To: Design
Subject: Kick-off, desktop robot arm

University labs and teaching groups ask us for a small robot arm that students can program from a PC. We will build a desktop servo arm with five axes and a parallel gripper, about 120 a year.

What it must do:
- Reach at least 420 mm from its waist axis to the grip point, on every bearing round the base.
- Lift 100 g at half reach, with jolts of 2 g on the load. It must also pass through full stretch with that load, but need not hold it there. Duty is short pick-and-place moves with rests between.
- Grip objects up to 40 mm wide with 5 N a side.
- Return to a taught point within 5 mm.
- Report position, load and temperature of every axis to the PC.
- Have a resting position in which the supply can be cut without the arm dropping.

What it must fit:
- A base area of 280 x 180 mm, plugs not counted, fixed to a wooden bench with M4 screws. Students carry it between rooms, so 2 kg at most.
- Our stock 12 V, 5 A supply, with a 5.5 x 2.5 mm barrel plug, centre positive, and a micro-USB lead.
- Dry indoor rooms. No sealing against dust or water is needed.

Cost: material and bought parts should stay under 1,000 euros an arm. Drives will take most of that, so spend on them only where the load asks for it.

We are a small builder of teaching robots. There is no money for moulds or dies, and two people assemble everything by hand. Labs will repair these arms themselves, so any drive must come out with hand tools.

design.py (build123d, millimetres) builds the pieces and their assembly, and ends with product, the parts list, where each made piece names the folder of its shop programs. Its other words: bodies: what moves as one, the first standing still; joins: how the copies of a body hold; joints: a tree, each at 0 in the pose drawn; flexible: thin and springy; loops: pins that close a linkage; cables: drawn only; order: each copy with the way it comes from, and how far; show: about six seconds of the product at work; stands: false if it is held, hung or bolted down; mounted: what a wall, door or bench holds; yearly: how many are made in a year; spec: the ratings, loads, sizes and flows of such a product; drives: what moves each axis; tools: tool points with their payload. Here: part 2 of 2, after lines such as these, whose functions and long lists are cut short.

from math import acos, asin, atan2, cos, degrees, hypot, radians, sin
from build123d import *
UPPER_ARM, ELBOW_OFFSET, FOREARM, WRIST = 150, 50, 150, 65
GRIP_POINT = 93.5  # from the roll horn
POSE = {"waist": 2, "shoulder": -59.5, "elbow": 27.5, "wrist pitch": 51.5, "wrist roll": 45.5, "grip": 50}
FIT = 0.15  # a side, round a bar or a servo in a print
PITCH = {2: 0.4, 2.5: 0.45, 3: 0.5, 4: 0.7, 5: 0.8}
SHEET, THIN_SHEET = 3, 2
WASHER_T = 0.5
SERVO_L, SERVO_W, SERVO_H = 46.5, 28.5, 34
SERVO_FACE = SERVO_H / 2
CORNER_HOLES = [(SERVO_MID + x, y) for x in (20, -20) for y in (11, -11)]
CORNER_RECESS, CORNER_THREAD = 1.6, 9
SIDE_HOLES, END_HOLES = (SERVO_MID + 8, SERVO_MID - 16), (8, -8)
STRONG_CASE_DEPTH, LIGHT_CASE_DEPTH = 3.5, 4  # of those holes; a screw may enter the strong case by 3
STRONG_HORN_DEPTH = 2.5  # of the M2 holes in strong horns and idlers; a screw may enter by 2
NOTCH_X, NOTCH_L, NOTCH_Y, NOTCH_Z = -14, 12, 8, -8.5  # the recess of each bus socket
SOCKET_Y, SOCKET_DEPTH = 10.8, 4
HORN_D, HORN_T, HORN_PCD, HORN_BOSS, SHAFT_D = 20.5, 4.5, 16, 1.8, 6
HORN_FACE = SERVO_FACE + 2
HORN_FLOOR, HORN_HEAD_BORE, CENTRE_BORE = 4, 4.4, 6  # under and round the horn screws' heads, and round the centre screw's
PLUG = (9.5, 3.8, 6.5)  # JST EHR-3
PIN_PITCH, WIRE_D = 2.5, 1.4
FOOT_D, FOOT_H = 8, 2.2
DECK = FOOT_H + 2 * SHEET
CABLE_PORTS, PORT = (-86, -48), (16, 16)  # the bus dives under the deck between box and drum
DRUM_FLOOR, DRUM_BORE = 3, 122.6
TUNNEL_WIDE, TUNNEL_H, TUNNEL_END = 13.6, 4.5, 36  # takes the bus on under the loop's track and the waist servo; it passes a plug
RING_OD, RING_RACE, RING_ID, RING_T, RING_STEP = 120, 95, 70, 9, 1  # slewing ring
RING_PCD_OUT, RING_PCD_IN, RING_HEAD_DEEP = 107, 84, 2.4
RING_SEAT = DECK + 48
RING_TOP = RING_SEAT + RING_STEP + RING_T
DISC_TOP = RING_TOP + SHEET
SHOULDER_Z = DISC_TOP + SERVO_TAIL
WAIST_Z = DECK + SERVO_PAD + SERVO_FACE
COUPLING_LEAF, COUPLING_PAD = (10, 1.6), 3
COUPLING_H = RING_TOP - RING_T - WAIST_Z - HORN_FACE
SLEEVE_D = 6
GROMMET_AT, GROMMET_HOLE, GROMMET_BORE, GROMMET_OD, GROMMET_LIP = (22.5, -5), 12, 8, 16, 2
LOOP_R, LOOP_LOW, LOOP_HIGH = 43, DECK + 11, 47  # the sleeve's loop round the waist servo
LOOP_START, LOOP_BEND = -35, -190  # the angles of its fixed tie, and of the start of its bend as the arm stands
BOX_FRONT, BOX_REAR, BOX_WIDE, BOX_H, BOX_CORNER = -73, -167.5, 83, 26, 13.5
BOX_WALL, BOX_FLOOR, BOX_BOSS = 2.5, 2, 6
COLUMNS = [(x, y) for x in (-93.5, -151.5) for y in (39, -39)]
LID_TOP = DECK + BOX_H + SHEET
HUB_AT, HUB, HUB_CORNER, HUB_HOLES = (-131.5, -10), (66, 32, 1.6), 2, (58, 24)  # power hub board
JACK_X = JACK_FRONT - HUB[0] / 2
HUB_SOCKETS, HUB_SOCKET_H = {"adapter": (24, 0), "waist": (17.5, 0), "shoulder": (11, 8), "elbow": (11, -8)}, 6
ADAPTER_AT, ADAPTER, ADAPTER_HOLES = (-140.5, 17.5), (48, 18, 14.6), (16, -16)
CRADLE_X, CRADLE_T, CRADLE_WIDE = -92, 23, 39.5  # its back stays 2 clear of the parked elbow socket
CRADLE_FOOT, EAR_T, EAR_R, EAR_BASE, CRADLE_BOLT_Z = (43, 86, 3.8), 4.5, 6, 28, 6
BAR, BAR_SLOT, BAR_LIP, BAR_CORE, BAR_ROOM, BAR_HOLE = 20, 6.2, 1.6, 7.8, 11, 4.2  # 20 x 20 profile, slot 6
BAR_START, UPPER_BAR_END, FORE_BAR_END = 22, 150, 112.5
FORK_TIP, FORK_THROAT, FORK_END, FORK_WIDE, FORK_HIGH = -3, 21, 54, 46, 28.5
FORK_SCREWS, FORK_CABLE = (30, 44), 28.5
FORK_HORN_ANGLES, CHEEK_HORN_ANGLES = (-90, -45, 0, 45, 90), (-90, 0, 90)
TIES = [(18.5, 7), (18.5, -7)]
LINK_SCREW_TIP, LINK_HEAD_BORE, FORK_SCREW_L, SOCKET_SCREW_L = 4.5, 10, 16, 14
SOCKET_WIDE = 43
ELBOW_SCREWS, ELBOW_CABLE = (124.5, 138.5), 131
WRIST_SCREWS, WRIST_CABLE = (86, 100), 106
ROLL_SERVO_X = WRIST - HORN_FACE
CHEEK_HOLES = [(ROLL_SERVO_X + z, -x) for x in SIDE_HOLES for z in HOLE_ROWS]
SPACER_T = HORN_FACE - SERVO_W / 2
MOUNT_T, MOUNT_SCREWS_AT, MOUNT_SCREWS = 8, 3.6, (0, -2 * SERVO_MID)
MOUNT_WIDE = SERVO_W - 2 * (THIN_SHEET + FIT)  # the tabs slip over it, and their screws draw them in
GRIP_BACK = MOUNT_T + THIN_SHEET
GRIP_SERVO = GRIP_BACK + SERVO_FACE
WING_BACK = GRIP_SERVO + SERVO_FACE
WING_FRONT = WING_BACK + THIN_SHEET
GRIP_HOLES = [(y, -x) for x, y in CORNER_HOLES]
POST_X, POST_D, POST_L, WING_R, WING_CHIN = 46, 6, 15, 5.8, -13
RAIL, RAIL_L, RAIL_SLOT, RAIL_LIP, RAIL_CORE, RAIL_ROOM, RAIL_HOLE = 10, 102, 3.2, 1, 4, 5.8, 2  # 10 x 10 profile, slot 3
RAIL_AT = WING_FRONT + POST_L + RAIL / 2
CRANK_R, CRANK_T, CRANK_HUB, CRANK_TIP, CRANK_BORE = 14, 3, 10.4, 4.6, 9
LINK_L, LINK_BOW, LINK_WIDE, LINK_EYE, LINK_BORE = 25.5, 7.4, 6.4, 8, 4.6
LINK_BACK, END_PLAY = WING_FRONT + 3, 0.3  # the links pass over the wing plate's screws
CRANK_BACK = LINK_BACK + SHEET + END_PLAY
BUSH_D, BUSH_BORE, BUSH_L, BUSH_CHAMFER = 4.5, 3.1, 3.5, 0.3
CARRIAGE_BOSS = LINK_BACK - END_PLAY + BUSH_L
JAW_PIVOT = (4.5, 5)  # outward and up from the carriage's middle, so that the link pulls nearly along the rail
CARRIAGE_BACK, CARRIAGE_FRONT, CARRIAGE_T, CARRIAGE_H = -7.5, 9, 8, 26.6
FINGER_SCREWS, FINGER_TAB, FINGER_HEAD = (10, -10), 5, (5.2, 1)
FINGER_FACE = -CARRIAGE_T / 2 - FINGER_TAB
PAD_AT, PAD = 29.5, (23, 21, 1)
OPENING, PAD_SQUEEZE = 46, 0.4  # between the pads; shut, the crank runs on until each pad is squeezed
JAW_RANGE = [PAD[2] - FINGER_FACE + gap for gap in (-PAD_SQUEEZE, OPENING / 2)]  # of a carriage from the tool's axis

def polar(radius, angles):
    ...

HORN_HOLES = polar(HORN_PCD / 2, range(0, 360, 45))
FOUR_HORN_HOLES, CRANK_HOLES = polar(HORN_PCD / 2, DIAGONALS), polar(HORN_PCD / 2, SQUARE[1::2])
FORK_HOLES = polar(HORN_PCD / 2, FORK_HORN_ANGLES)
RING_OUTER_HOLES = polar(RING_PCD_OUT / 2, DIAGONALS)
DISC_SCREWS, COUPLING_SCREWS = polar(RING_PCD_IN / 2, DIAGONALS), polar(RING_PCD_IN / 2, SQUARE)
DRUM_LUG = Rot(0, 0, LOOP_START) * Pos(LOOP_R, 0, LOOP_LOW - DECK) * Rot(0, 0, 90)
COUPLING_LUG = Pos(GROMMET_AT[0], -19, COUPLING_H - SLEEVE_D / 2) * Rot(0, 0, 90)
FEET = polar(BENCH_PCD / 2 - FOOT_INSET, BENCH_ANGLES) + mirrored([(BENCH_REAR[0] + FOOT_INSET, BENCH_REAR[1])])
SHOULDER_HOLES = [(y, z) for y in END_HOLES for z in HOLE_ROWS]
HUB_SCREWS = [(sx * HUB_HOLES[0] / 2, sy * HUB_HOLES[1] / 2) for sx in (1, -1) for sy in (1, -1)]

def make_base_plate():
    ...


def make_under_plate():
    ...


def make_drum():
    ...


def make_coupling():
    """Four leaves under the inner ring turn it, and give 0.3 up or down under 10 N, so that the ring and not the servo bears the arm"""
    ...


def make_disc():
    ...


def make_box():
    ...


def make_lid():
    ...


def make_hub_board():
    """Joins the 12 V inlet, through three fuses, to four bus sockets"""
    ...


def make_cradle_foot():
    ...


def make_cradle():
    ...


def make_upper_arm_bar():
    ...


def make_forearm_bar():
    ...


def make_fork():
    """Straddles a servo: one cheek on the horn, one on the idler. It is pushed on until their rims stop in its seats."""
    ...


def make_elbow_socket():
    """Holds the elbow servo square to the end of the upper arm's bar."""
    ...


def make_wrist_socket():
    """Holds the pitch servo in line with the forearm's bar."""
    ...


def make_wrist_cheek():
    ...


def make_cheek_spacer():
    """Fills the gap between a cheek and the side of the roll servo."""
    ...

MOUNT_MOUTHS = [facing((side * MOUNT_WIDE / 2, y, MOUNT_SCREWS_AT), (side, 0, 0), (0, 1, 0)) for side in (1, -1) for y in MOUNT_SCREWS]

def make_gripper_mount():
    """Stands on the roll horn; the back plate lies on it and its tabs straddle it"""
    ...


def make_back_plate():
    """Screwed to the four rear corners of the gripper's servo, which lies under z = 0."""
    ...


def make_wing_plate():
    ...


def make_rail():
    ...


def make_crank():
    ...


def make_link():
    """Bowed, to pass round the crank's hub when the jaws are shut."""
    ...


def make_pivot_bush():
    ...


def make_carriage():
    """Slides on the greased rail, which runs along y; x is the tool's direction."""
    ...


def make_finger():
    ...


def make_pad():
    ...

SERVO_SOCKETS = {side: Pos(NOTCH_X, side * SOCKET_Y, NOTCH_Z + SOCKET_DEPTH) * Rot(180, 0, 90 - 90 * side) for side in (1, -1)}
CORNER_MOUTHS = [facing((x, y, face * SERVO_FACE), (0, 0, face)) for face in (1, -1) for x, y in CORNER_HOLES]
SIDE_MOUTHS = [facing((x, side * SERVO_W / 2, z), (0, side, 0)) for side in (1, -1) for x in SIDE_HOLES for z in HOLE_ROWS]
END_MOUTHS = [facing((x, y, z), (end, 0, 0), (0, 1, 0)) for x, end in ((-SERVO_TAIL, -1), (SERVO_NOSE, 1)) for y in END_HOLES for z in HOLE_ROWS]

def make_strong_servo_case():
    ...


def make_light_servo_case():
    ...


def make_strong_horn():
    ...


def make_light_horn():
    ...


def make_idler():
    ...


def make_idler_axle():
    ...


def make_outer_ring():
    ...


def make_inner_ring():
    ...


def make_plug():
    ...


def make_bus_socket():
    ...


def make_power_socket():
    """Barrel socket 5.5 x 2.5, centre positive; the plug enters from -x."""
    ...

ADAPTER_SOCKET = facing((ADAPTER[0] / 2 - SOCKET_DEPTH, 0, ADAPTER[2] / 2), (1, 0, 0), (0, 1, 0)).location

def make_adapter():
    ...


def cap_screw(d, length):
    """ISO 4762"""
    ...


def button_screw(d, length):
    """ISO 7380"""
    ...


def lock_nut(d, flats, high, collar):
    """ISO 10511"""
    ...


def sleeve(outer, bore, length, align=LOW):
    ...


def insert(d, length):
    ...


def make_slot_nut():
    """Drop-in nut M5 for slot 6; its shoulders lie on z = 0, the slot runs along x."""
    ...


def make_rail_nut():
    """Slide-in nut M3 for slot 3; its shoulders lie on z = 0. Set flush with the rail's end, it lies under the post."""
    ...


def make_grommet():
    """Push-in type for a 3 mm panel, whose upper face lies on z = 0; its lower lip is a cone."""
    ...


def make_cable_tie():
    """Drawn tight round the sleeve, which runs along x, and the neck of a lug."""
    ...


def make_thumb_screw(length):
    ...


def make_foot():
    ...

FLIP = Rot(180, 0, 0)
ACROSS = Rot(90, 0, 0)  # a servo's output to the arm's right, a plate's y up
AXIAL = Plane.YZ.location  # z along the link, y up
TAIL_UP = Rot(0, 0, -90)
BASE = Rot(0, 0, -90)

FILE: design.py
TABLE = BASE * Rot(0, 0, POSE["waist"])
UPPER = TABLE * Pos(0, 0, SHOULDER_Z) * Rot(0, POSE["shoulder"] - 90, 0)
FORE = UPPER * Pos(UPPER_ARM, 0, -ELBOW_OFFSET) * Rot(0, POSE["elbow"] + 90, 0)
PITCHED = FORE * Pos(FOREARM, 0, 0) * Rot(0, POSE["wrist pitch"], 0)
TOOL = PITCHED * Pos(WRIST, 0, 0) * Rot(POSE["wrist roll"], 0, 0)
HAND = TOOL * AXIAL
CRANK = HAND * Pos(0, 0, WING_FRONT) * Rot(0, 0, POSE["grip"])

WAIST_SERVO = BASE * Pos(0, 0, WAIST_Z)
SHOULDER_SERVO = TABLE * Pos(0, 0, SHOULDER_Z) * Rot(0, -90, 0) * ACROSS
ELBOW_SERVO = UPPER * Pos(UPPER_ARM, 0, -ELBOW_OFFSET) * Rot(0, 90, 0) * ACROSS
PITCH_SERVO = FORE * Pos(FOREARM, 0, 0) * ACROSS
ROLL_SERVO = PITCHED * AXIAL * Pos(0, 0, ROLL_SERVO_X) * TAIL_UP
HAND_SERVO = HAND * Pos(0, 0, GRIP_SERVO) * TAIL_UP
BOARD = BASE * Pos(*HUB_AT, DECK + BOX_BOSS)
USB = BASE * Pos(*ADAPTER_AT, DECK + BOX_BOSS)
REST = BASE * Pos(CRADLE_X, 0, LID_TOP)

PIVOT = polar(CRANK_R, [POSE["grip"]])[0]
LINK_LEAN = degrees(asin((PIVOT[1] - JAW_PIVOT[1]) / LINK_L))
JAW_AT = PIVOT[0] + LINK_L * cos(radians(LINK_LEAN)) - JAW_PIVOT[0]
LINKS = {side: HAND * Rot(0, 0, turn) * Pos(*PIVOT, LINK_BACK) * Rot(0, 0, -LINK_LEAN) for side, turn in (("left", 0), ("right", 180))}
JAWS = {side: TOOL * Rot(turn, 0, 0) * Pos(RAIL_AT, JAW_AT, 0) for side, turn in (("left", 0), ("right", 180))}

COPIES = []  # name, piece, body, step of assembly, place


def fit(piece, body, step, *where):
    first = sum(c[1] == piece for c in COPIES) + 1
    new = [(f"{piece}-{first + k}", piece, body, step, at) for k, at in enumerate(where)]
    COPIES.extend(new)
    return [c[0] for c in new]


def places(piece):
    return [c[4] for c in COPIES if c[1] == piece]


def pattern(frame, points, z=0, turn=Location()):
    return [frame * Pos(x, y, z) * turn for x, y in points]


def both_sides(frame, points, out):
    """Places on the right and the left of a link, z outward; points are along and up."""
    return pattern(frame * ACROSS, points, out) + pattern(frame * ACROSS, points, -out, FLIP)


JOINS = []


def joined(how, copies, host):
    JOINS.extend([copy, host, how] for copy in copies)


def fit_servo(joint, at, body, moves, output, strong=False, corners=(), idler=False, sockets=(1, -1)):
    """A servo with its horn, the case screws that no bracket replaces, its plugs and, on a pitch axis, its idler."""
    name, = fit("Strong servo" if strong else "Light servo", body, f"{joint} servo", at)
    fit("Strong horn" if strong else "Light horn", moves, f"{joint} servo", output * Pos(0, 0, HORN_FACE))
    fit("Centre screw", moves, f"{joint} case screws", output * Pos(0, 0, HORN_FACE + HORN_BOSS * strong))
    fit("Bright case screw" if strong else "Black case screw", body, f"{joint} case screws",
        *[at * CORNER_MOUTHS[k].location * Pos(0, 0, -CORNER_RECESS) for k in corners])
    joined("press", fit("Bus plug", body, f"{joint} plugs", *[at * SERVO_SOCKETS[side] for side in sockets]), name)
    if idler:
        fit("Idler axle", body, f"{joint} idler", at * FLIP * Pos(0, 0, HORN_FACE))
        fit("Idler", moves, f"{joint} idler", output * FLIP * Pos(0, 0, HORN_FACE))


def fit_link(body, frame, bar, socket, socket_screws, servo):
    """A bar with its fork and its socket, and the screws that join them to the servos at both ends."""
    fit(bar, body, f"{body} bar", frame * Pos(BAR_START, 0, 0) * AXIAL)
    for part, piece, stations, screw, length in (("fork", "Fork", FORK_SCREWS, "Fork screw", FORK_SCREW_L),
                                                 ("socket", socket, socket_screws, "Socket screw", SOCKET_SCREW_L)):
        fit("Slot nut", body, f"{body} {part} nuts", *both_sides(frame, [(x, 0) for x in stations], BAR / 2 - BAR_LIP))
        fit(piece, body, f"{body} {part}", frame)
        fit(screw, body, f"{body} {part} screws", *both_sides(frame, [(x, 0) for x in stations], LINK_SCREW_TIP + length))
    fit("Servo screw", body, f"{body} servo screws",
        *pattern(servo, CORNER_HOLES[2:], SOCKET_WIDE / 2), *pattern(servo, CORNER_HOLES[2:], -SOCKET_WIDE / 2, FLIP))
    fit("Short horn screw", body, f"{body} horn screws", *both_sides(frame, FORK_HOLES, FORK_WIDE / 2))
    fit("Fork tie", body, f"{body} ties", *pattern(frame * ACROSS, TIES, FORK_WIDE / 2))
    fit("Fork tie nut", body, f"{body} tie nuts", *pattern(frame * ACROSS, TIES, -FORK_WIDE / 2, FLIP))


def fit_pivot(body, step, seat):
    """A screw clamps a bush on its seat; the eye turns on the bush, under the washer."""
    fit("Pivot bush", body, f"{step} pivot bushes", seat)
    fit("Pivot washer", body, f"{step} pivot washers", seat * Pos(0, 0, BUSH_L))
    fit("Pivot screw", body, f"{step} pivot screws", seat * Pos(0, 0, BUSH_L + WASHER_T))


# Base
fit("Under plate", "base", "under plate", BASE * Pos(0, 0, FOOT_H))
fit("Base plate", "base", "base plate", BASE * Pos(0, 0, FOOT_H + SHEET))
joined("glue", fit("Foot", "base", "feet", *pattern(BASE, FEET, FOOT_H)), "Under plate-1")
fit("Drum", "base", "drum", BASE * Pos(0, 0, DECK))
joined("press", fit("Insert M4", "base", "drum inserts", *pattern(BASE, RING_OUTER_HOLES, RING_SEAT)), "Drum-1")
joined("press", fit("Insert M3", "base", "drum inserts", *pattern(BASE, RING_OUTER_HOLES, DECK, FLIP)), "Drum-1")
fit("Base screw", "base", "drum screws", *pattern(BASE, RING_OUTER_HOLES, FOOT_H, FLIP))
fit_servo("waist", WAIST_SERVO, "base", "turntable", TABLE * Pos(0, 0, WAIST_Z), corners=range(4), sockets=(1,))
fit("Case screw", "base", "waist screws", *pattern(BASE, CORNER_HOLES, DECK + DRUM_FLOOR, FLIP))
fit("Outer ring", "base", "slewing ring", BASE * Pos(0, 0, RING_SEAT))
fit("Ring screw", "base", "ring screws", *pattern(BASE, RING_OUTER_HOLES, RING_SEAT + RING_T - RING_HEAD_DEEP))
FIXED_TIE = BASE * Pos(0, 0, DECK) * DRUM_LUG
joined("tie", fit("Cable tie", "base", "drum tie", FIXED_TIE), "Drum-1")

# Electronics box
fit("Box", "base", "box", BASE * Pos(0, 0, DECK))
joined("press", fit("Insert M3", "base", "box inserts", *pattern(BASE, COLUMNS, DECK + BOX_H), *pattern(BASE, COLUMNS, DECK, FLIP)), "Box-1")
joined("press", fit("Short insert M3", "base", "box inserts", *pattern(BOARD, HUB_SCREWS)), "Box-1")
fit("Base screw", "base", "box screws", *pattern(BASE, COLUMNS, FOOT_H, FLIP))
fit("Hub board", "base", "hub board", BOARD)
HUB_PORTS = pattern(BOARD, HUB_SOCKETS.values(), HUB[2], Rot(0, 0, 90))
joined("solder", fit("Bus socket", "base", "hub sockets", *HUB_PORTS), "Hub board-1")
joined("solder", fit("Power socket", "base", "hub sockets", BOARD * Pos(JACK_X, 0, HUB[2])), "Hub board-1")
fit("Board screw", "base", "board screws", *pattern(BOARD, HUB_SCREWS, HUB[2]))
HUB_PLUGS = {to: port * Pos(0, 0, HUB_SOCKET_H - SOCKET_DEPTH) for to, port in zip(HUB_SOCKETS, HUB_PORTS)}
for k, at in enumerate(HUB_PLUGS.values()):
    joined("press", fit("Bus plug", "base", "hub plugs", at), f"Bus socket-{k + 1}")
fit("USB adapter", "base", "adapter", USB)
fit("Foot screw", "base", "adapter screws", *pattern(USB, [(x, 0) for x in ADAPTER_HOLES], -BOX_BOSS / 2, FLIP))
joined("press", fit("Bus plug", "base", "adapter plug", USB * ADAPTER_SOCKET), "USB adapter-1")
fit("Lid", "base", "lid", BASE * Pos(0, 0, LID_TOP - SHEET))
fit("Cradle foot", "base", "cradle foot", REST)
fit("Cradle", "base", "cradle", REST * Pos(0, 0, CRADLE_FOOT[2]))
EAR = REST * Pos(0, 0, CRADLE_FOOT[2] + CRADLE_BOLT_Z) * AXIAL
fit("Cradle bolt", "base", "cradle bolt", EAR * FLIP * Pos(0, 0, CRADLE_T / 2 + FIT + EAR_T))
fit("Cradle nut", "base", "cradle nut", EAR * Pos(0, 0, CRADLE_T / 2 + FIT + EAR_T))
fit("Thumb screw", "base", "thumb screws", *pattern(BASE, COLUMNS[:2], LID_TOP + CRADLE_FOOT[2]))
fit("Short thumb screw", "base", "thumb screws", *pattern(BASE, COLUMNS[2:], LID_TOP))

# Turntable
fit("Inner ring", "turntable", "slewing ring", TABLE * Pos(0, 0, RING_TOP - RING_T))
COUPLING = TABLE * Pos(0, 0, WAIST_Z + HORN_FACE)
fit("Coupling", "turntable", "coupling", COUPLING)
fit("Horn screw", "turntable", "coupling screws", *pattern(COUPLING, FOUR_HORN_HOLES, HORN_FLOOR))
fit("Disc screw", "turntable", "leaf screws", *pattern(COUPLING, COUPLING_SCREWS, COUPLING_H - COUPLING_PAD, FLIP))
TURNING_TIE = COUPLING * COUPLING_LUG
joined("tie", fit("Cable tie", "turntable", "coupling tie", TURNING_TIE), "Coupling-1")
fit("Disc", "turntable", "disc", TABLE * Pos(0, 0, RING_TOP))
fit("Grommet", "turntable", "grommet", TABLE * Pos(*GROMMET_AT, DISC_TOP))
fit("Disc screw", "turntable", "disc screws", *pattern(TABLE, DISC_SCREWS, DISC_TOP))
fit("Short case screw", "turntable", "shoulder screws", *pattern(TABLE, SHOULDER_HOLES, RING_TOP, FLIP))
fit_servo("shoulder", SHOULDER_SERVO, "turntable", "upper arm", UPPER * ACROSS, strong=True, corners=range(8), idler=True, sockets=(-1,))

# Upper arm and forearm
fit_link("upper arm", UPPER, "Upper arm bar", "Elbow socket", ELBOW_SCREWS, ELBOW_SERVO)
fit_servo("elbow", ELBOW_SERVO, "upper arm", "forearm", FORE * ACROSS, strong=True, corners=(0, 1, 4, 5), idler=True)
fit_link("forearm", FORE, "Forearm bar", "Wrist socket", WRIST_SCREWS, PITCH_SERVO)
fit_servo("wrist pitch", PITCH_SERVO, "forearm", "wrist", PITCHED * ACROSS, corners=(0, 1, 4, 5), idler=True)

# Wrist
fit_servo("wrist roll", ROLL_SERVO, "wrist", "gripper", HAND * Pos(0, 0, -HORN_FACE), corners=range(8))
fit("Cheek spacer", "wrist", "cheek spacers", *both_sides(PITCHED, [(ROLL_SERVO_X, -sum(SIDE_HOLES) / 2)], SERVO_W / 2))
fit("Wrist cheek", "wrist", "right cheek", PITCHED * ACROSS * Pos(0, 0, HORN_FACE))
fit("Wrist cheek", "wrist", "left cheek", PITCHED * ACROSS * Pos(0, 0, -HORN_FACE - THIN_SHEET))
fit("Case screw", "wrist", "cheek screws", *both_sides(PITCHED, CHEEK_HOLES, HORN_FACE + THIN_SHEET))
fit("Short horn screw", "wrist", "wrist horn screws", *pattern(PITCHED * ACROSS, polar(HORN_PCD / 2, CHEEK_HORN_ANGLES), HORN_FACE + THIN_SHEET))
fit("Idler screw", "wrist", "wrist horn screws", *pattern(PITCHED * ACROSS, polar(HORN_PCD / 2, CHEEK_HORN_ANGLES), -HORN_FACE - THIN_SHEET, FLIP))

# Gripper
fit("Gripper mount", "gripper", "gripper mount", HAND)
joined("press", fit("Carriage insert", "gripper", "mount inserts", *[HAND * m.location for m in MOUNT_MOUTHS]), "Gripper mount-1")
fit("Horn screw", "gripper", "roll horn screws", *pattern(HAND, FOUR_HORN_HOLES, HORN_FLOOR))
fit("Back plate", "gripper", "back plate", HAND * Pos(0, 0, GRIP_BACK) * Rot(0, 180, 0))
fit("Back plate screw", "gripper", "back plate screws", *pattern(HAND, GRIP_HOLES, MOUNT_T, FLIP))
fit("Short case screw", "gripper", "tab screws", *[HAND * m.location * Pos(0, 0, (SERVO_W - MOUNT_WIDE) / 2) for m in MOUNT_MOUTHS])
fit_servo("grip", HAND_SERVO, "gripper", "crank", CRANK * Pos(0, 0, -HORN_FACE), sockets=(-1,))
fit("Wing plate", "gripper", "wing plate", HAND * Pos(0, 0, WING_BACK))
fit("Wing screw", "gripper", "wing screws", *pattern(HAND, GRIP_HOLES, WING_FRONT))
POSTS = [(POST_X, 0), (-POST_X, 0)]
fit("Rail", "gripper", "rail", TOOL * Pos(RAIL_AT, 0, 0) * ACROSS)
for side, (x, y) in zip(JAWS, POSTS):
    fit("Rail nut", "gripper", f"{side} rail nut", HAND * Pos(x, y, RAIL_AT - RAIL / 2 + RAIL_LIP) * FLIP)
    fit("Rail post", "gripper", f"{side} post", HAND * Pos(x, y, WING_FRONT))
fit("Pivot washer", "gripper", "post washers", *pattern(HAND, POSTS, WING_BACK, FLIP))
fit("Post screw", "gripper", "post screws", *pattern(HAND, POSTS, WING_BACK - WASHER_T, FLIP))
fit("Crank", "crank", "crank", CRANK)
fit("Long horn screw", "crank", "crank screws", *pattern(CRANK, CRANK_HOLES, CRANK_BACK + CRANK_T - WING_FRONT))
for side in ("left", "right"):
    link, jaw = f"{side} link", f"{side} jaw"
    fit("Link", link, link, LINKS[side])
    fit_pivot(link, "crank", LINKS[side] * Pos(0, 0, SHEET))
    name, = fit("Carriage", jaw, f"{side} carriage", JAWS[side])
    joined("press", fit("Carriage insert", jaw, f"{jaw} inserts", *pattern(JAWS[side] * ACROSS, [(0, z) for z in FINGER_SCREWS], -CARRIAGE_T / 2, FLIP)), name)
    boss = JAWS[side] * Pos(CARRIAGE_BOSS - RAIL_AT, *JAW_PIVOT) * AXIAL * FLIP
    joined("press", fit("Short insert M3", jaw, f"{jaw} inserts", boss), name)
    fit_pivot(jaw, "jaw", boss)
    name, = fit("Finger", jaw, f"{side} finger", JAWS[side])
    fit("Finger screw", jaw, f"{jaw} screws", *pattern(JAWS[side] * ACROSS, [(0, z) for z in FINGER_SCREWS], -FINGER_FACE - FINGER_HEAD[1]))
    joined("glue", fit("Pad", jaw, f"{side} pad", JAWS[side] * ACROSS * Pos(PAD_AT, 0, -FINGER_FACE)), name)


def copies(piece, shape):
    return [Part(shape.wrapped.Moved(at.wrapped)) for at in places(piece)]


if __name__ == "__main__":
    assembly = Compound(children=[
        *copies("Under plate", make_under_plate()),  # Under plate
        *copies("Base plate", make_base_plate()),  # Base plate
        *copies("Drum", make_drum()),  # Drum
        *copies("Box", make_box()),  # Box
        *copies("Lid", make_lid()),  # Lid
        *copies("Hub board", make_hub_board()),  # Hub board
        *copies("Cradle foot", make_cradle_foot()),  # Cradle foot
        *copies("Cradle", make_cradle()),  # Cradle
        *copies("Coupling", make_coupling()),  # Coupling
        *copies("Disc", make_disc()),  # Disc
        *copies("Fork", make_fork()),  # Fork
        *copies("Upper arm bar", make_upper_arm_bar()),  # Upper arm bar
        *copies("Elbow socket", make_elbow_socket()),  # Elbow socket
        *copies("Forearm bar", make_forearm_bar()),  # Forearm bar
        *copies("Wrist socket", make_wrist_socket()),  # Wrist socket
        *copies("Wrist cheek", make_wrist_cheek()),  # Wrist cheek
        *copies("Cheek spacer", make_cheek_spacer()),  # Cheek spacer
        *copies("Gripper mount", make_gripper_mount()),  # Gripper mount
        *copies("Back plate", make_back_plate()),  # Back plate
        *copies("Wing plate", make_wing_plate()),  # Wing plate
        *copies("Rail", make_rail()),  # Rail
        *copies("Crank", make_crank()),  # Crank
        *copies("Link", make_link()),  # Link
        *copies("Pivot bush", make_pivot_bush()),  # Pivot bush
        *copies("Carriage", make_carriage()),  # Carriage
        *copies("Finger", make_finger()),  # Finger
        *copies("Pad", make_pad()),  # Pad
        *copies("Strong servo", make_strong_servo_case()),  # Strong servo
        *copies("Strong horn", make_strong_horn()),  # Strong horn
        *copies("Light servo", make_light_servo_case()),  # Light servo
        *copies("Light horn", make_light_horn()),  # Light horn
        *copies("Idler", make_idler()),  # Idler
        *copies("Idler axle", make_idler_axle()),  # Idler axle
        *copies("Outer ring", make_outer_ring()),  # Outer ring
        *copies("Inner ring", make_inner_ring()),  # Inner ring
        *copies("USB adapter", make_adapter()),  # USB adapter
        *copies("Power socket", make_power_socket()),  # Power socket
        *copies("Bus socket", make_bus_socket()),  # Bus socket
        *copies("Bus plug", make_plug()),  # Bus plug
        *copies("Foot", make_foot()),  # Foot
        *copies("Thumb screw", make_thumb_screw(12)),  # Thumb screw
        *copies("Short thumb screw", make_thumb_screw(8)),  # Short thumb screw
        *copies("Slot nut", make_slot_nut()),  # Slot nut
        *copies("Rail nut", make_rail_nut()),  # Rail nut
        *copies("Rail post", sleeve(POST_D, 3.2, POST_L)),  # Rail post
        *copies("Grommet", make_grommet()),  # Grommet
        *copies("Cable tie", make_cable_tie()),  # Cable tie
        *copies("Insert M4", insert(4, 8)),  # Insert M4
        *copies("Insert M3", insert(3, 6)),  # Insert M3
        *copies("Short insert M3", insert(3, 4)),  # Short insert M3
        *copies("Carriage insert", insert(2.5, 4)),  # Carriage insert
        *copies("Base screw", button_screw(3, 12)),  # Base screw
        *copies("Board screw", button_screw(3, 6)),  # Board screw
        *copies("Ring screw", button_screw(4, 14)),  # Ring screw
        *copies("Disc screw", button_screw(4, 10)),  # Disc screw
        *copies("Foot screw", button_screw(2.5, 8)),  # Foot screw
        *copies("Bright case screw", button_screw(2.5, 8)),  # Bright case screw
        *copies("Black case screw", button_screw(2.5, 8)),  # Black case screw
        *copies("Fork screw", button_screw(5, FORK_SCREW_L)),  # Fork screw
        *copies("Socket screw", button_screw(5, SOCKET_SCREW_L)),  # Socket screw
        *copies("Short case screw", button_screw(2.5, 6)),  # Short case screw
        *copies("Wing screw", button_screw(2.5, 10)),  # Wing screw
        *copies("Back plate screw", button_screw(2.5, 10)),  # Back plate screw
        *copies("Centre screw", button_screw(2.5, 6)),  # Centre screw
        *copies("Pivot screw", button_screw(3, 8)),  # Pivot screw
        *copies("Post screw", cap_screw(3, 20)),  # Post screw
        *copies("Finger screw", button_screw(2.5, 12)),  # Finger screw
        *copies("Case screw", cap_screw(2.5, 10)),  # Case screw
        *copies("Servo screw", cap_screw(2.5, 12)),  # Servo screw
        *copies("Idler screw", cap_screw(2, 4)),  # Idler screw
        *copies("Short horn screw", cap_screw(2, 6)),  # Short horn screw
        *copies("Horn screw", cap_screw(2, 8)),  # Horn screw
        *copies("Long horn screw", cap_screw(2, 12)),  # Long horn screw
        *copies("Fork tie", cap_screw(2, 50)),  # Fork tie
        *copies("Cradle bolt", cap_screw(4, 40)),  # Cradle bolt
        *copies("Fork tie nut", lock_nut(2, 4, 1.6, 0.6)),  # Fork tie nut
        *copies("Cradle nut", lock_nut(4, 7, 3.2, 1.8)),  # Cradle nut
        *copies("Pivot washer", sleeve(7, 3.2, WASHER_T)),  # Pivot washer
    ])


# ---------------------------------------------------------------- product

def point(frame, *p):
    return [round(v, 3) for v in (frame * Pos(*p)).position]


def way(frame, *d):
    return [round(v, 5) for v in (frame * Pos(*d)).position - frame.position]


def names(step):
    return [c[0] for c in COPIES if c[3] == step]


def put(step, frame=BASE, toward=(0, 0, 1), travel=40):
    """A step's copies, or a group, brought in from one side."""
    return {"put": [step] if step.startswith("@") else names(step), "from": way(frame, *toward), "travel": travel}


def along_axes(*steps, travel=22):
    """Screws, nuts, inserts and plugs, each brought in along its own axis."""
    out = []
    for step in steps:
        ways = {}
        for name, _, _, _, at in (c for c in COPIES if c[3] == step):
            ways.setdefault(tuple(round(v, 4) + 0 for v in way(at, 0, 0, 1)), []).append(name)
        out += [{"put": group, "from": list(d), "travel": travel} for d, group in ways.items()]
    return out


def group(name, *steps):
    return {"group": name, "steps": list(steps)}


def first(step):
    return {"put": names(step)}


def servo_unit(joint, *more):
    return group(f"{joint} unit", first(f"{joint} servo"), *along_axes(f"{joint} case screws", f"{joint} idler", *more))


def plug_in(joint, servo):
    """Each plug comes, on its lead, sideways into the recess of the built-in servo, and is pushed home."""
    plugs = [(c[0], c[4].position - servo.position) for c in COPIES if c[3] == f"{joint} plugs"]
    out, side = Vector(way(servo, 0, 0, -1)), Vector(way(servo, 0, 1, 0))
    return [{"put": [name], "path": [list(out * (SOCKET_DEPTH + 0.5)), list(side * (12 if side.dot(at) > 0 else -12))]} for name, at in plugs]


def link_unit(body, frame, joint, servo):
    """The lead, with its plugs on, is passed through the holes of fork and socket, and lies in the bar's open slot as they are slid on.
    The nuts are set to a gauge, where their balls keep them."""
    return group(body, first(f"{body} bar"),
                 put(f"{body} fork nuts", frame, (-1, 0, 0), 35), put(f"{body} fork", frame, (-1, 0, 0)), *along_axes(f"{body} fork screws"),
                 put(f"{body} socket nuts", frame, (1, 0, 0), 35), put(f"{body} socket", frame, (1, 0, 0), 45), *along_axes(f"{body} socket screws"),
                 servo_unit(joint), put(f"@{joint} unit", servo, (1, 0, 0), 20), *along_axes(f"{body} servo screws"))


def jaw_unit(side):
    return group(f"{side} jaw", first(f"{side} carriage"), *along_axes(f"{side} jaw inserts"),
                 put(f"{side} finger", JAWS[side], (0, -1, 0), 20), *along_axes(f"{side} jaw screws", f"{side} pad"))

# Screws in horns, servo cases, slewing ring, rail and pivots get a thread locker that suits plastics; rail and bushes get PTFE grease.
# The three leads are laid in the drum's tunnel and through the plates' ports before the plates go on. The sleeve is marked for its two ties.
# The outer ring's screws are tightened last, once the waist turns freely: the play in their holes centres the ring on the horn.
ORDER = [
    first("drum"), *along_axes("drum inserts"),
    servo_unit("waist", "waist plugs"), put("@waist unit", travel=60), *along_axes("waist screws"),
    put("base plate", toward=(0, 0, -1)), put("under plate", toward=(0, 0, -1)), *along_axes("drum screws"),
    first("drum tie") | {"in_place": "tied"},
    group("slewing", first("slewing ring"), put("coupling", toward=(0, 0, -1)), *along_axes("leaf screws")),
    put("@slewing"), *along_axes("coupling screws", "ring screws"), first("coupling tie") | {"in_place": "tied"},
    group("electronics", first("box"), *along_axes("box inserts", travel=30),
          put("adapter"), *along_axes("adapter screws"), *along_axes("adapter plug", travel=10),
          group("hub", first("hub board"), put("hub sockets")), put("@hub"), *along_axes("board screws")),
    put("@electronics", travel=70), *along_axes("box screws", "hub plugs"), put("feet", toward=(0, 0, -1), travel=10), put("lid"),
    group("rest", first("cradle foot"), put("cradle"), *along_axes("cradle bolt", "cradle nut", travel=45)), put("@rest"), *along_axes("thumb screws"),
    group("turntable", first("disc"), put("grommet", travel=10), servo_unit("shoulder"), put("@shoulder unit"), *along_axes("shoulder screws")),
    put("@turntable"), *along_axes("disc screws", "shoulder plugs"),
    link_unit("upper arm", UPPER, "elbow", ELBOW_SERVO), put("@upper arm", UPPER, (1, 0, 0)),
    *along_axes("upper arm horn screws"), *along_axes("upper arm ties", "upper arm tie nuts", travel=55),
    link_unit("forearm", FORE, "wrist pitch", PITCH_SERVO), put("@forearm", FORE, (1, 0, 0)),
    *along_axes("forearm horn screws"), *along_axes("forearm ties", "forearm tie nuts", travel=55), *plug_in("elbow", ELBOW_SERVO),
    group("wrist", servo_unit("wrist roll", "wrist roll plugs"), {"put": ["@wrist roll unit"]}, *along_axes("cheek spacers"),
          put("right cheek", PITCHED, (0, -1, 0)), put("left cheek", PITCHED, (0, 1, 0)), *along_axes("cheek screws")),
    put("@wrist", PITCHED, (1, 0, 0)), *along_axes("wrist horn screws"), *plug_in("wrist pitch", PITCH_SERVO),
    group("mount", first("gripper mount"), *along_axes("mount inserts")), put("@mount", HAND), *along_axes("roll horn screws"),
    servo_unit("grip", "grip plugs", "back plate", "back plate screws", "wing plate", "wing screws"), put("@grip unit", HAND), *along_axes("tab screws"),
    group("linkage", first("crank"),
          *[put(f"{side} link", HAND, (0, 0, -1), 20) for side in LINKS],
          *along_axes("crank pivot bushes", "crank pivot washers", "crank pivot screws"),
          *[step for side in JAWS for step in (jaw_unit(side), put(f"@{side} jaw", HAND))],
          *along_axes("jaw pivot bushes", "jaw pivot washers", "jaw pivot screws")),
    put("@linkage", HAND), *along_axes("crank screws"), put("rail", TOOL, (0, 1, 0), RAIL_L + 5),
    *[put(f"{side} {part}", JAWS[side], (0, 1, 0), 15) for side in JAWS for part in ("rail nut", "post")],
    *along_axes("post washers", "post screws", travel=25),
]


def lead(start, via, end):
    """The three wires of a bus lead from plug to plug, pin to like pin: 1 ground, 2 supply, 3 data.
    start and end are (body, plug's place, run); via are (body, frame, x, y, z).
    The lead touches the middle of each leg between these corners."""
    corners = [(start[0], start[1], 0, 0, PLUG[2]), (start[0], start[1], 0, 0, PLUG[2] + start[2]), *via,
               (end[0], end[1], 0, 0, PLUG[2] + end[2]), (end[0], end[1], 0, 0, PLUG[2])]
    spots = [Vector(point(*c[1:])) for c in corners]
    legs = list(zip(spots, spots[1:]))
    middles = [spots[0], *[(a + b) / 2 for a, b in legs[1:-1]], spots[-1]]
    ways = [(b - a).normalized() for a, b in legs]
    flats = [Vector(way(start[1], 1, 0, 0))]
    for a, b in zip(ways, ways[1:]):  # the flat side is carried round each bend
        flats.append(flats[-1] - (a + b) * (flats[-1].dot(b) / (1 + a.dot(b))))
    twist = flats[-1].get_signed_angle(Vector(way(end[1], 1, 0, 0)), ways[-1])
    last = len(legs) - 1
    flats = [f.rotate(Axis((0, 0, 0), d), twist * k / last) * (PIN_PITCH - 0.5 if k in (0, last) else WIRE_D) for k, (f, d) in enumerate(zip(flats, ways))]
    return [{"d": WIRE_D, "finish": "#4a4a50 plastic",
             "through": [[c[0], [round(v, 2) for v in p + f * wire], [round(v, 3) for v in d]] for c, p, f, d in zip(corners[1:], middles, flats, ways)]}
            for wire in (-1, 0, 1)]


def round_drum(body, z, legs=4):
    """The corners of one run of the loop, from the fixed tie to the bend; the legs between them touch its circle."""
    step = (LOOP_BEND - LOOP_START) / legs
    return [(body, BASE, x, y, z) for x, y in polar(LOOP_R / cos(radians(step / 2)), [LOOP_START + step * (k + 0.5) for k in range(legs + 1)])]


def from_hub(to, lane):
    """From a hub socket, in its own lane under the deck and through the drum's tunnel, to the tunnel's mouth."""
    near, far = CABLE_PORTS
    return [("base", BASE, -102, lane + HUB_SOCKETS[to][1] / 2, 29), ("base", BASE, near - 6, lane, 16), ("base", BASE, near, lane, 3.1),
            ("base", BASE, near + 18, lane, 3.1), ("base", BASE, far - 14, lane, 3.1), ("base", BASE, far - 3, lane, 3.1),
            *[("base", BASE, x, lane, DECK + TUNNEL_H / 2) for x in (far + 3, far + 14, TUNNEL_END - 22, TUNNEL_END - 14)]]


def sleeve_on(corners, d):
    """A sleeve that touches the middle of each leg between these corners."""
    spots = [Vector(point(*c[1:])) for c in corners]
    return {"d": d, "finish": "#2a2a2e plastic",
            "through": [[c[0], [round(v, 2) for v in (a + b) / 2], [round(v, 3) for v in (b - a).normalized()]] for c, a, b in zip(corners[1:], spots, spots[1:])]}


IN_SLOT, IN_GAP, LANE = BAR / 2 - 3, HORN_FACE - SPACER_T / 2, 3 * WIRE_D + 0.2
# Between its two ties the sleeve lies in a loop round the waist servo, whose bend rolls a quarter turn each way as the waist turns half a turn.
# The leads come up just ahead of the fixed tie, and the waist servo's stays inside the loop, so that nothing stands in the bend's track.
# Above the disc it lies lower than a loose one would, under the fork's sweep
LOWER_RUN, UPPER_RUN = round_drum("base", LOOP_LOW), round_drum("turntable", LOOP_HIGH)[:1:-1]
SLEEVE = [("base", BASE, TUNNEL_END + 4, 5, LOOP_LOW), ("base", FIXED_TIE, 14, 0, 0), *LOWER_RUN, *UPPER_RUN,
          ("turntable", TABLE, *polar(LOOP_R + 2, [-106])[0], LOOP_HIGH), ("turntable", TABLE, *polar(LOOP_R + 2, [-82])[0], LOOP_HIGH),
          ("turntable", TURNING_TIE, -15, 0, -1.2), ("turntable", TURNING_TIE, 12, 0, 0.8),
          ("turntable", TABLE, GROMMET_AT[0], GROMMET_AT[1] + 1.5, DISC_TOP + 9), ("turntable", TABLE, 20, 12, 80.5), ("turntable", TABLE, 17.5, 23, 81)]
# One rail: 12 V 5 A from the external supply, through the barrel socket, to three leads, each behind a fast 2.5 A fuse in a holder on the hub.
# Each lead carries ground, 12 V and data in 21 AWG between 3 A plugs, and each servo holds its own driver and encoder.
#   waist:                     0.3 A running, 1.4 A stalled
#   shoulder:                  1.2 A with full load at full reach, 2.3 A stalled
#   elbow, pitch, roll, grip:  1.3 A with full load at full reach and the jaws closed on it, 3 A with the elbow stalled too
# The gripper's drive level is limited to 40%. If more of those four stall at once, they shut down on overload or the fuse opens, within 5 s at 5 A.
# The USB adapter is fed from USB, 5 V 0.1 A, and drives the data wire, which all leads share. The servos are set to shut down at 65 C.
# There are no brakes, fans or stop button: pulling the supply's plug cuts all drives, and the arm sinks unless it is parked.
CABLES = [
    # adapter to hub
    *lead(("base", USB * ADAPTER_SOCKET, 8), [("base", BASE, -106, 3, 31)], ("base", HUB_PLUGS["adapter"], 7)),
    # hub, under the deck and through the tunnel, to the waist servo
    *lead(("base", HUB_PLUGS["waist"], 7), [*from_hub("waist", 0), ("base", BASE, 30, 6, 24), ("base", BASE, 16, 27, 22), ("base", BASE, NOTCH_X, 27, 15.8)],
          ("base", WAIST_SERVO * SERVO_SOCKETS[1], 4.6)),
    # hub, under the deck and through tunnel and sleeve, to the shoulder servo
    *lead(("base", HUB_PLUGS["shoulder"], 7), [*from_hub("shoulder", LANE), *SLEEVE,
                                               ("turntable", TABLE, 10.8, 22, 84)], ("turntable", SHOULDER_SERVO * SERVO_SOCKETS[-1], 4.6)),
    # hub, through the sleeve, past the shoulder servo in a loop over the fork and along the upper arm's slot, to the elbow servo
    *lead(("base", HUB_PLUGS["elbow"], 7),
          [*from_hub("elbow", -LANE), *SLEEVE,
           ("turntable", TABLE, 4, 30, 82), ("turntable", TABLE, 3, 30, 102), ("turntable", TABLE, 11, 29, 120), ("upper arm", UPPER, 17, 9, -19), ("upper arm", UPPER, 26, 0, -20),
           ("upper arm", UPPER, 29, 0, -IN_SLOT), ("upper arm", UPPER, 45, 0, -IN_SLOT), ("upper arm", UPPER, 114, 0, -IN_SLOT), ("upper arm", UPPER, ELBOW_CABLE, 0, -IN_SLOT),
           ("upper arm", UPPER, ELBOW_CABLE, -1, -26), ("upper arm", UPPER, 121, 4, -27), ("upper arm", UPPER, 123, 16, -30)],
          ("upper arm", ELBOW_SERVO * SERVO_SOCKETS[-1], 6)),
    # braided sleeve on these two leads, and the shrink tube on its end
    sleeve_on(SLEEVE, SLEEVE_D),
    sleeve_on([("turntable", TABLE, 20.3, 10, 80.2), *SLEEVE[-2:]], SLEEVE_D + 0.5),
    # elbow servo, out past the idler's cheek and so clear of the fork's throat and ties, over the fork and along the forearm's slot, to the pitch servo
    *lead(("upper arm", ELBOW_SERVO * SERVO_SOCKETS[1], 4.6),
          [("upper arm", UPPER, 160.8, 16, -31.5), ("upper arm", UPPER, 160.8, 30, -31), ("upper arm", UPPER, 152, 31, -44), ("forearm", FORE, 12, 30, 12),
           ("forearm", FORE, FORK_CABLE, 27, 20), ("forearm", FORE, FORK_CABLE, 0, 21), ("forearm", FORE, FORK_CABLE, 0, IN_SLOT),
           ("forearm", FORE, 44, 0, IN_SLOT), ("forearm", FORE, 92, 0, IN_SLOT), ("forearm", FORE, WRIST_CABLE, 0, IN_SLOT), ("forearm", FORE, WRIST_CABLE + 1, 0, 22),
           ("forearm", FORE, 122, 8, 22), ("forearm", FORE, FOREARM + NOTCH_X, 16, 23)],
          ("forearm", PITCH_SERVO * SERVO_SOCKETS[1], 5)),
    # pitch servo, round its nose between the cheeks, to the roll servo
    *lead(("forearm", PITCH_SERVO * SERVO_SOCKETS[-1], 5),
          [("forearm", FORE, FOREARM + NOTCH_X, 16, -23), ("forearm", FORE, 150, -13, -23), ("wrist", PITCHED, 24, 10, -6), ("wrist", PITCHED, 20, -10, 14),
           ("wrist", PITCHED, 6, 0, 21), ("wrist", PITCHED, 10, 11, 19)],
          ("wrist", ROLL_SERVO * SERVO_SOCKETS[1], 12)),
    # roll servo, between its side and the cheek, clear of the edge that folds up to the wrist socket, and in a slack loop under the wrist to the gripper's servo
    *lead(("wrist", ROLL_SERVO * SERVO_SOCKETS[-1], 10),
          [("wrist", PITCHED, 25, -IN_GAP, 0), ("wrist", PITCHED, 43, -IN_GAP, -4), ("wrist", PITCHED, 44, -17.5, -20),
           ("wrist", PITCHED, 42, 12, -19), ("wrist", PITCHED, 55, 14, -16), ("gripper", TOOL, 7, -3, -18),
           ("gripper", TOOL, 3, -20, -11), ("gripper", TOOL, 17, -19.5, 2), ("gripper", TOOL, 25, -22, 15), ("gripper", TOOL, 11.5, -24, 16)],
          ("gripper", HAND_SERVO * SERVO_SOCKETS[-1], 4.6)),
]


def made(folder, material, finish):
    return {"folder": folder, "material": material, "finish": finish}


def standard(name, finish="blackened steel"):
    return {"bought": name, "finish": finish}


def thread(d, start, end, male=False):
    return {"male": male, "d": d, "pitch": PITCH[d], "from": list(start), "to": list(end)}


def tapped(d, mouths, depth, sunk=0):
    return [thread(d, m.origin - m.z_dir * sunk, m.origin - m.z_dir * (sunk + depth)) for m in mouths]


def unit(name, material, finish, grams, threads=()):
    return {"bought": name, "material": material, "finish": finish, "grams": grams, "threads": list(threads)}


def hinge(name, on, moves, frame, axis, limits=None):
    joint = {"name": name, "type": "hinge", "on": on, "moves": moves, "at": point(frame, 0, 0, 0), "axis": way(frame, *axis)}
    return joint | {"range": [round(v - POSE[name], 1) for v in limits]} if limits else joint


def crank_angle(jaw_at):
    x, y = jaw_at + JAW_PIVOT[0], JAW_PIVOT[1]
    return degrees(atan2(y, x) + acos((CRANK_R ** 2 + x ** 2 + y ** 2 - LINK_L ** 2) / (2 * CRANK_R * hypot(x, y))))


def drive(joint, case, output, strong=False):
    """Peak is the stall torque at 12 V, of which the servos' maker advises a fifth for steady running; speed is without load."""
    peak, rpm = (4.1, 46) if strong else (1.5, 61)
    return {"joint": joint, "by": [case, output], "rated": round(peak / 5, 2), "peak": peak, "speed": 6 * rpm, "brake": False}


def move(seconds, *angles):
    return {"move": {joint: round(v - POSE[joint], 1) for joint, v in zip(POSE, angles)}, "seconds": seconds}


BLACK, SATIN, ANODISED = "#26262a plastic", "#303034 plastic", "black anodised"
STRONG = "Dynamixel XM430-W350-T servo, 12 V 2.3 A, 353.5:1 gearbox, 4.1 N m"
LIGHT = "Dynamixel XL430-W250-T servo, 12 V 1.4 A, 258.5:1 gearbox, 1.5 N m"
IDLER, RING = "Dynamixel idler bearing set for X430", "slewing bearing 120 x 70, aluminium rings, steel balls"


def case_threads(depth):
    return (tapped(2.5, SIDE_MOUTHS + END_MOUTHS, depth) + tapped(2.5, CORNER_MOUTHS, CORNER_THREAD, CORNER_RECESS)
            + [thread(3, (0, 0, HORN_T - 1.8 - SERVO_FACE), (0, 0, 10 - SERVO_FACE))])


def horn_threads(depth):
    return [thread(2, (x, y, 0), (x, y, -depth)) for x, y in HORN_HOLES]


product = {
    "name": "ReactorX-150 desktop robot arm with gripper",
    "yearly": 120,
    "pieces": {
        "Under plate": made("under_plate", "ABS", BLACK),
        "Base plate": made("base_plate", "ABS", BLACK),
        "Drum": made("drum", "PETG", SATIN),
        "Box": made("box", "PETG", BLACK),
        "Lid": made("lid", "acrylic", "#141416 plastic"),
        "Hub board": made("hub_board", "FR4", "green"),
        "Cradle foot": made("cradle_foot", "PETG", BLACK),
        "Cradle": made("cradle", "PETG", BLACK),
        "Coupling": made("coupling", "PETG", BLACK),
        "Disc": made("disc", "aluminium 5052-H32", ANODISED),
        "Fork": made("fork", "PETG", SATIN),
        "Upper arm bar": made("upper_arm_bar", "aluminium 6063-T6", ANODISED),
        "Elbow socket": made("elbow_socket", "PETG", SATIN),
        "Forearm bar": made("forearm_bar", "aluminium 6063-T6", ANODISED),
        "Wrist socket": made("wrist_socket", "PETG", SATIN),
        "Wrist cheek": made("wrist_cheek", "aluminium 5052-H32", ANODISED),
        "Cheek spacer": made("cheek_spacer", "PETG", BLACK),
        "Gripper mount": made("gripper_mount", "PETG", BLACK),
        "Back plate": made("back_plate", "aluminium 5052-H32", ANODISED),
        "Wing plate": made("wing_plate", "aluminium 5052-H32", ANODISED),
        "Rail": made("rail", "aluminium 6063-T6", ANODISED),
        "Crank": made("crank", "PETG", BLACK),
        "Link": made("link", "aluminium 5052-H32", ANODISED) | {"threads": [thread(3, (0, 0, SHEET), (0, 0, 0))]},
        "Pivot bush": made("pivot_bush", "brass C360", "brass"),
        "Carriage": made("carriage", "PETG", SATIN),
        "Finger": made("finger", "PETG", SATIN),
        "Pad": made("pad", "rubber", "#3a3a3e rubber"),
        "Strong servo": unit(STRONG, "aluminium", "black anodised", 73, case_threads(STRONG_CASE_DEPTH)),
        "Strong horn": unit(STRONG, "aluminium", "plain aluminium", 5, horn_threads(STRONG_HORN_DEPTH) + [thread(2.5, (0, 0, HORN_BOSS), (0, 0, HORN_BOSS - 8))]),
        "Light servo": unit(LIGHT, "PA6-GF30", BLACK, 52, case_threads(LIGHT_CASE_DEPTH)),
        "Light horn": unit(LIGHT, "PA6-GF30", BLACK, 3, horn_threads(HORN_T) + [thread(2.5, (0, 0, 0), (0, 0, -8))]),
        "Idler": unit(IDLER, "aluminium", ANODISED, 3, horn_threads(STRONG_HORN_DEPTH)),
        "Idler axle": unit(IDLER, "steel", "zinc steel", 1.5, [thread(3, (0, 0, -HORN_T - 0.2), (0, 0, -HORN_T - 6), male=True)]),
        "Outer ring": unit(RING, "aluminium", "plain aluminium", 100),
        "Inner ring": unit(RING, "aluminium", "plain aluminium", 75, [thread(4, (x, y, RING_T), (x, y, 0)) for x, y in DISC_SCREWS + COUPLING_SCREWS]),
        "USB adapter": unit("U2D2 USB to TTL bus adapter, 5 V 0.1 A", "ABS", BLACK, 9, [thread(2.5, (x, 0, 0), (x, 0, 6.5)) for x in ADAPTER_HOLES]),
        "Power socket": unit("barrel jack PJ-102BH, 5.5 x 2.5, 24 V 5 A", "brass", "black plastic", 1.8),
        "Bus socket": unit("JST B3B-EH-A header, 3 pins, 3 A", "brass", "white plastic", 0.3),
        "Bus plug": unit("JST EHR-3 plug, keyed, 3 A", "PA6", "white plastic", 0.3),
        "Foot": unit("self-adhesive rubber foot 8 x 2.2", "polyurethane", "black rubber", 0.1),
        "Thumb screw": unit("knurled thumb screw M3 x 12, with collar", "steel", "black plastic", 3, [thread(3, (0, 0, 0), (0, 0, -12), male=True)]),
        "Short thumb screw": unit("knurled thumb screw M3 x 8, with collar", "steel", "black plastic", 2.8, [thread(3, (0, 0, 0), (0, 0, -8), male=True)]),
        "Slot nut": unit("T-slot nut for profile 20, slot 6, M5, drop-in with ball, steel", "mild steel", "blackened steel", 2.3, [thread(5, (0, 0, 0.8), (0, 0, -3.7))]),
        "Rail nut": unit("T-slot nut for profile 10, slot 3, M3, slide-in", "stainless steel 304", "stainless steel", 0.5, [thread(3, (0, 0, 0), (0, 0, -1.5))]),
        "Rail post": unit("aluminium round spacer M3 x 15, plain, outside 6", "aluminium", ANODISED, 0.82),
        "Grommet": unit("rubber push-in grommet for a 12 mm hole, 12 x 8, 3 mm panel", "rubber", "black rubber", 0.75) | {"flexible": True},
        "Cable tie": unit("cable tie 2.5 x 100, nylon, 80 N", "pa66", "black plastic", 0.3) | {"flexible": True},
        "Insert M4": standard("INSERT M4x8", "brass"),
        "Insert M3": standard("INSERT M3x6", "brass"),
        "Short insert M3": standard("INSERT M3x4", "brass"),
        "Carriage insert": standard("INSERT M2.5x4", "brass"),
        "Base screw": standard("ISO7380 M3x12"),
        "Board screw": standard("ISO7380 M3x6"),
        "Ring screw": standard("ISO7380 M4x14"),
        "Disc screw": standard("ISO7380 M4x10"),
        "Foot screw": standard("ISO7380 M2.5x8"),
        "Bright case screw": standard("ISO7380 M2.5x8", "zinc steel"),
        "Black case screw": standard("ISO7380 M2.5x8"),
        "Fork screw": standard("ISO7380 M5x16", "#606064 metal"),
        "Socket screw": standard("ISO7380 M5x14", "#606064 metal"),
        "Short case screw": standard("ISO7380 M2.5x6"),
        "Wing screw": standard("ISO7380 M2.5x10", "stainless steel"),
        "Back plate screw": standard("ISO7380 M2.5x10"),
        "Centre screw": standard("ISO7380 M2.5x6", "zinc steel"),
        "Pivot screw": standard("ISO7380 M3x8", "stainless steel"),
        "Post screw": standard("ISO4762 M3x20", "stainless steel"),
        "Finger screw": standard("ISO7380 M2.5x12", "stainless steel"),
        "Case screw": standard("ISO4762 M2.5x10"),
        "Servo screw": standard("ISO4762 M2.5x12"),
        "Idler screw": standard("ISO4762 M2x4"),
        "Short horn screw": standard("ISO4762 M2x6"),
        "Horn screw": standard("ISO4762 M2x8"),
        "Long horn screw": standard("ISO4762 M2x12"),
        "Fork tie": standard("ISO4762 M2x50", "#606064 metal"),
        "Cradle bolt": standard("ISO4762 M4x40"),
        "Fork tie nut": standard("ISO10511 M2"),
        "Cradle nut": standard("ISO10511 M4"),
        "Pivot washer": standard("ISO7089 M3", "stainless steel"),
    },
    "bodies": {body: [c[0] for c in COPIES if c[2] == body] for body in dict.fromkeys(c[2] for c in COPIES)},
    "joins": JOINS,
    "joints": [
        hinge("waist", "base", "turntable", TABLE * Pos(0, 0, RING_TOP), (0, 0, 1), (-180, 180)),
        # With the waist straight, the upper arm comes to rest in the cradle at -103; turned aside, it has its whole range
        hinge("shoulder", "turntable", "upper arm", UPPER, (0, 1, 0), (-106, 100)),
        # Parked, the forearm lies on its rest at 90, and the wrist leans on its own at -90
        hinge("elbow", "upper arm", "forearm", FORE, (0, 1, 0), (-102, 90)),
        hinge("wrist pitch", "forearm", "wrist", PITCHED, (0, 1, 0), (-90, 123)),
        hinge("wrist roll", "wrist", "gripper", TOOL, (1, 0, 0), (-180, 180)),
        hinge("grip", "gripper", "crank", CRANK, (0, 0, 1), [crank_angle(at) for at in reversed(JAW_RANGE)]),
        *[hinge(f"{side} pivot", "crank", f"{side} link", at * Pos(0, 0, SHEET), (0, 0, 1)) for side, at in LINKS.items()],
        *[{"name": f"{side} slide", "type": "slide", "on": "gripper", "moves": f"{side} jaw", "at": point(at, 0, 0, 0), "axis": way(at, 0, 1, 0),
           "range": [round(end - JAW_AT, 2) for end in JAW_RANGE]} for side, at in JAWS.items()],
    ],
    "loops": [{"between": [f"{side} link", f"{side} jaw"], "at": point(at, LINK_L, 0, SHEET / 2), "axis": way(at, 0, 0, 1)} for side, at in LINKS.items()],
    # The controller keeps to 180 degrees a second, ramps the waist within its rated torque, and parks the arm when a servo reports 60 C.
    "drives": [
        drive("waist", "Light servo-1", "Light horn-1"),
        drive("shoulder", "Strong servo-1", "Strong horn-1", strong=True),
        drive("elbow", "Strong servo-2", "Strong horn-2", strong=True),
        drive("wrist pitch", "Light servo-2", "Light horn-2"),
        drive("wrist roll", "Light servo-3", "Light horn-3"),
        drive("grip", "Light servo-4", "Light horn-4"),
    ],
    "tools": [{"on": "Rail-1", "at": point(TOOL, GRIP_POINT, 0, 0), "payload_kg": 0.1}],
    "cables": CABLES,
    "order": ORDER,
    "show": [
        move(1.3, 45, 12, 12, 62, 0, 32),
        move(0.6, 45, 12, 12, 62, 0, 125),
        move(0.8, 45, -25, -10, 30, 0, 125),
        move(1.2, -50, -10, -35, 10, 90, 125),
        move(1.0, -50, 12, 12, 62, 90, 125),
        move(0.6, -50, 12, 12, 62, 90, 32),
        move(1.2, *POSE.values()),
    ],
    "stands": False,  # eight screws hold it to the bench
    "mounted": ["Under plate-1", "Base plate-1"],
    "spec": {
        "grams": 1800,
        "volts": 12,
        "watts": 60,
        "work": [{"drive": "grip", "by": "motor", "out": "left slide", "travel": OPENING / 2, "newtons": 5, "rated": 300}],
        "loads": [{"on": "Rail-1", "newtons": 3, "way": [0, 0, -1], "at": point(TOOL, GRIP_POINT, 0, 0)}],  # the payload, with a jolt of 2 g
    },
}
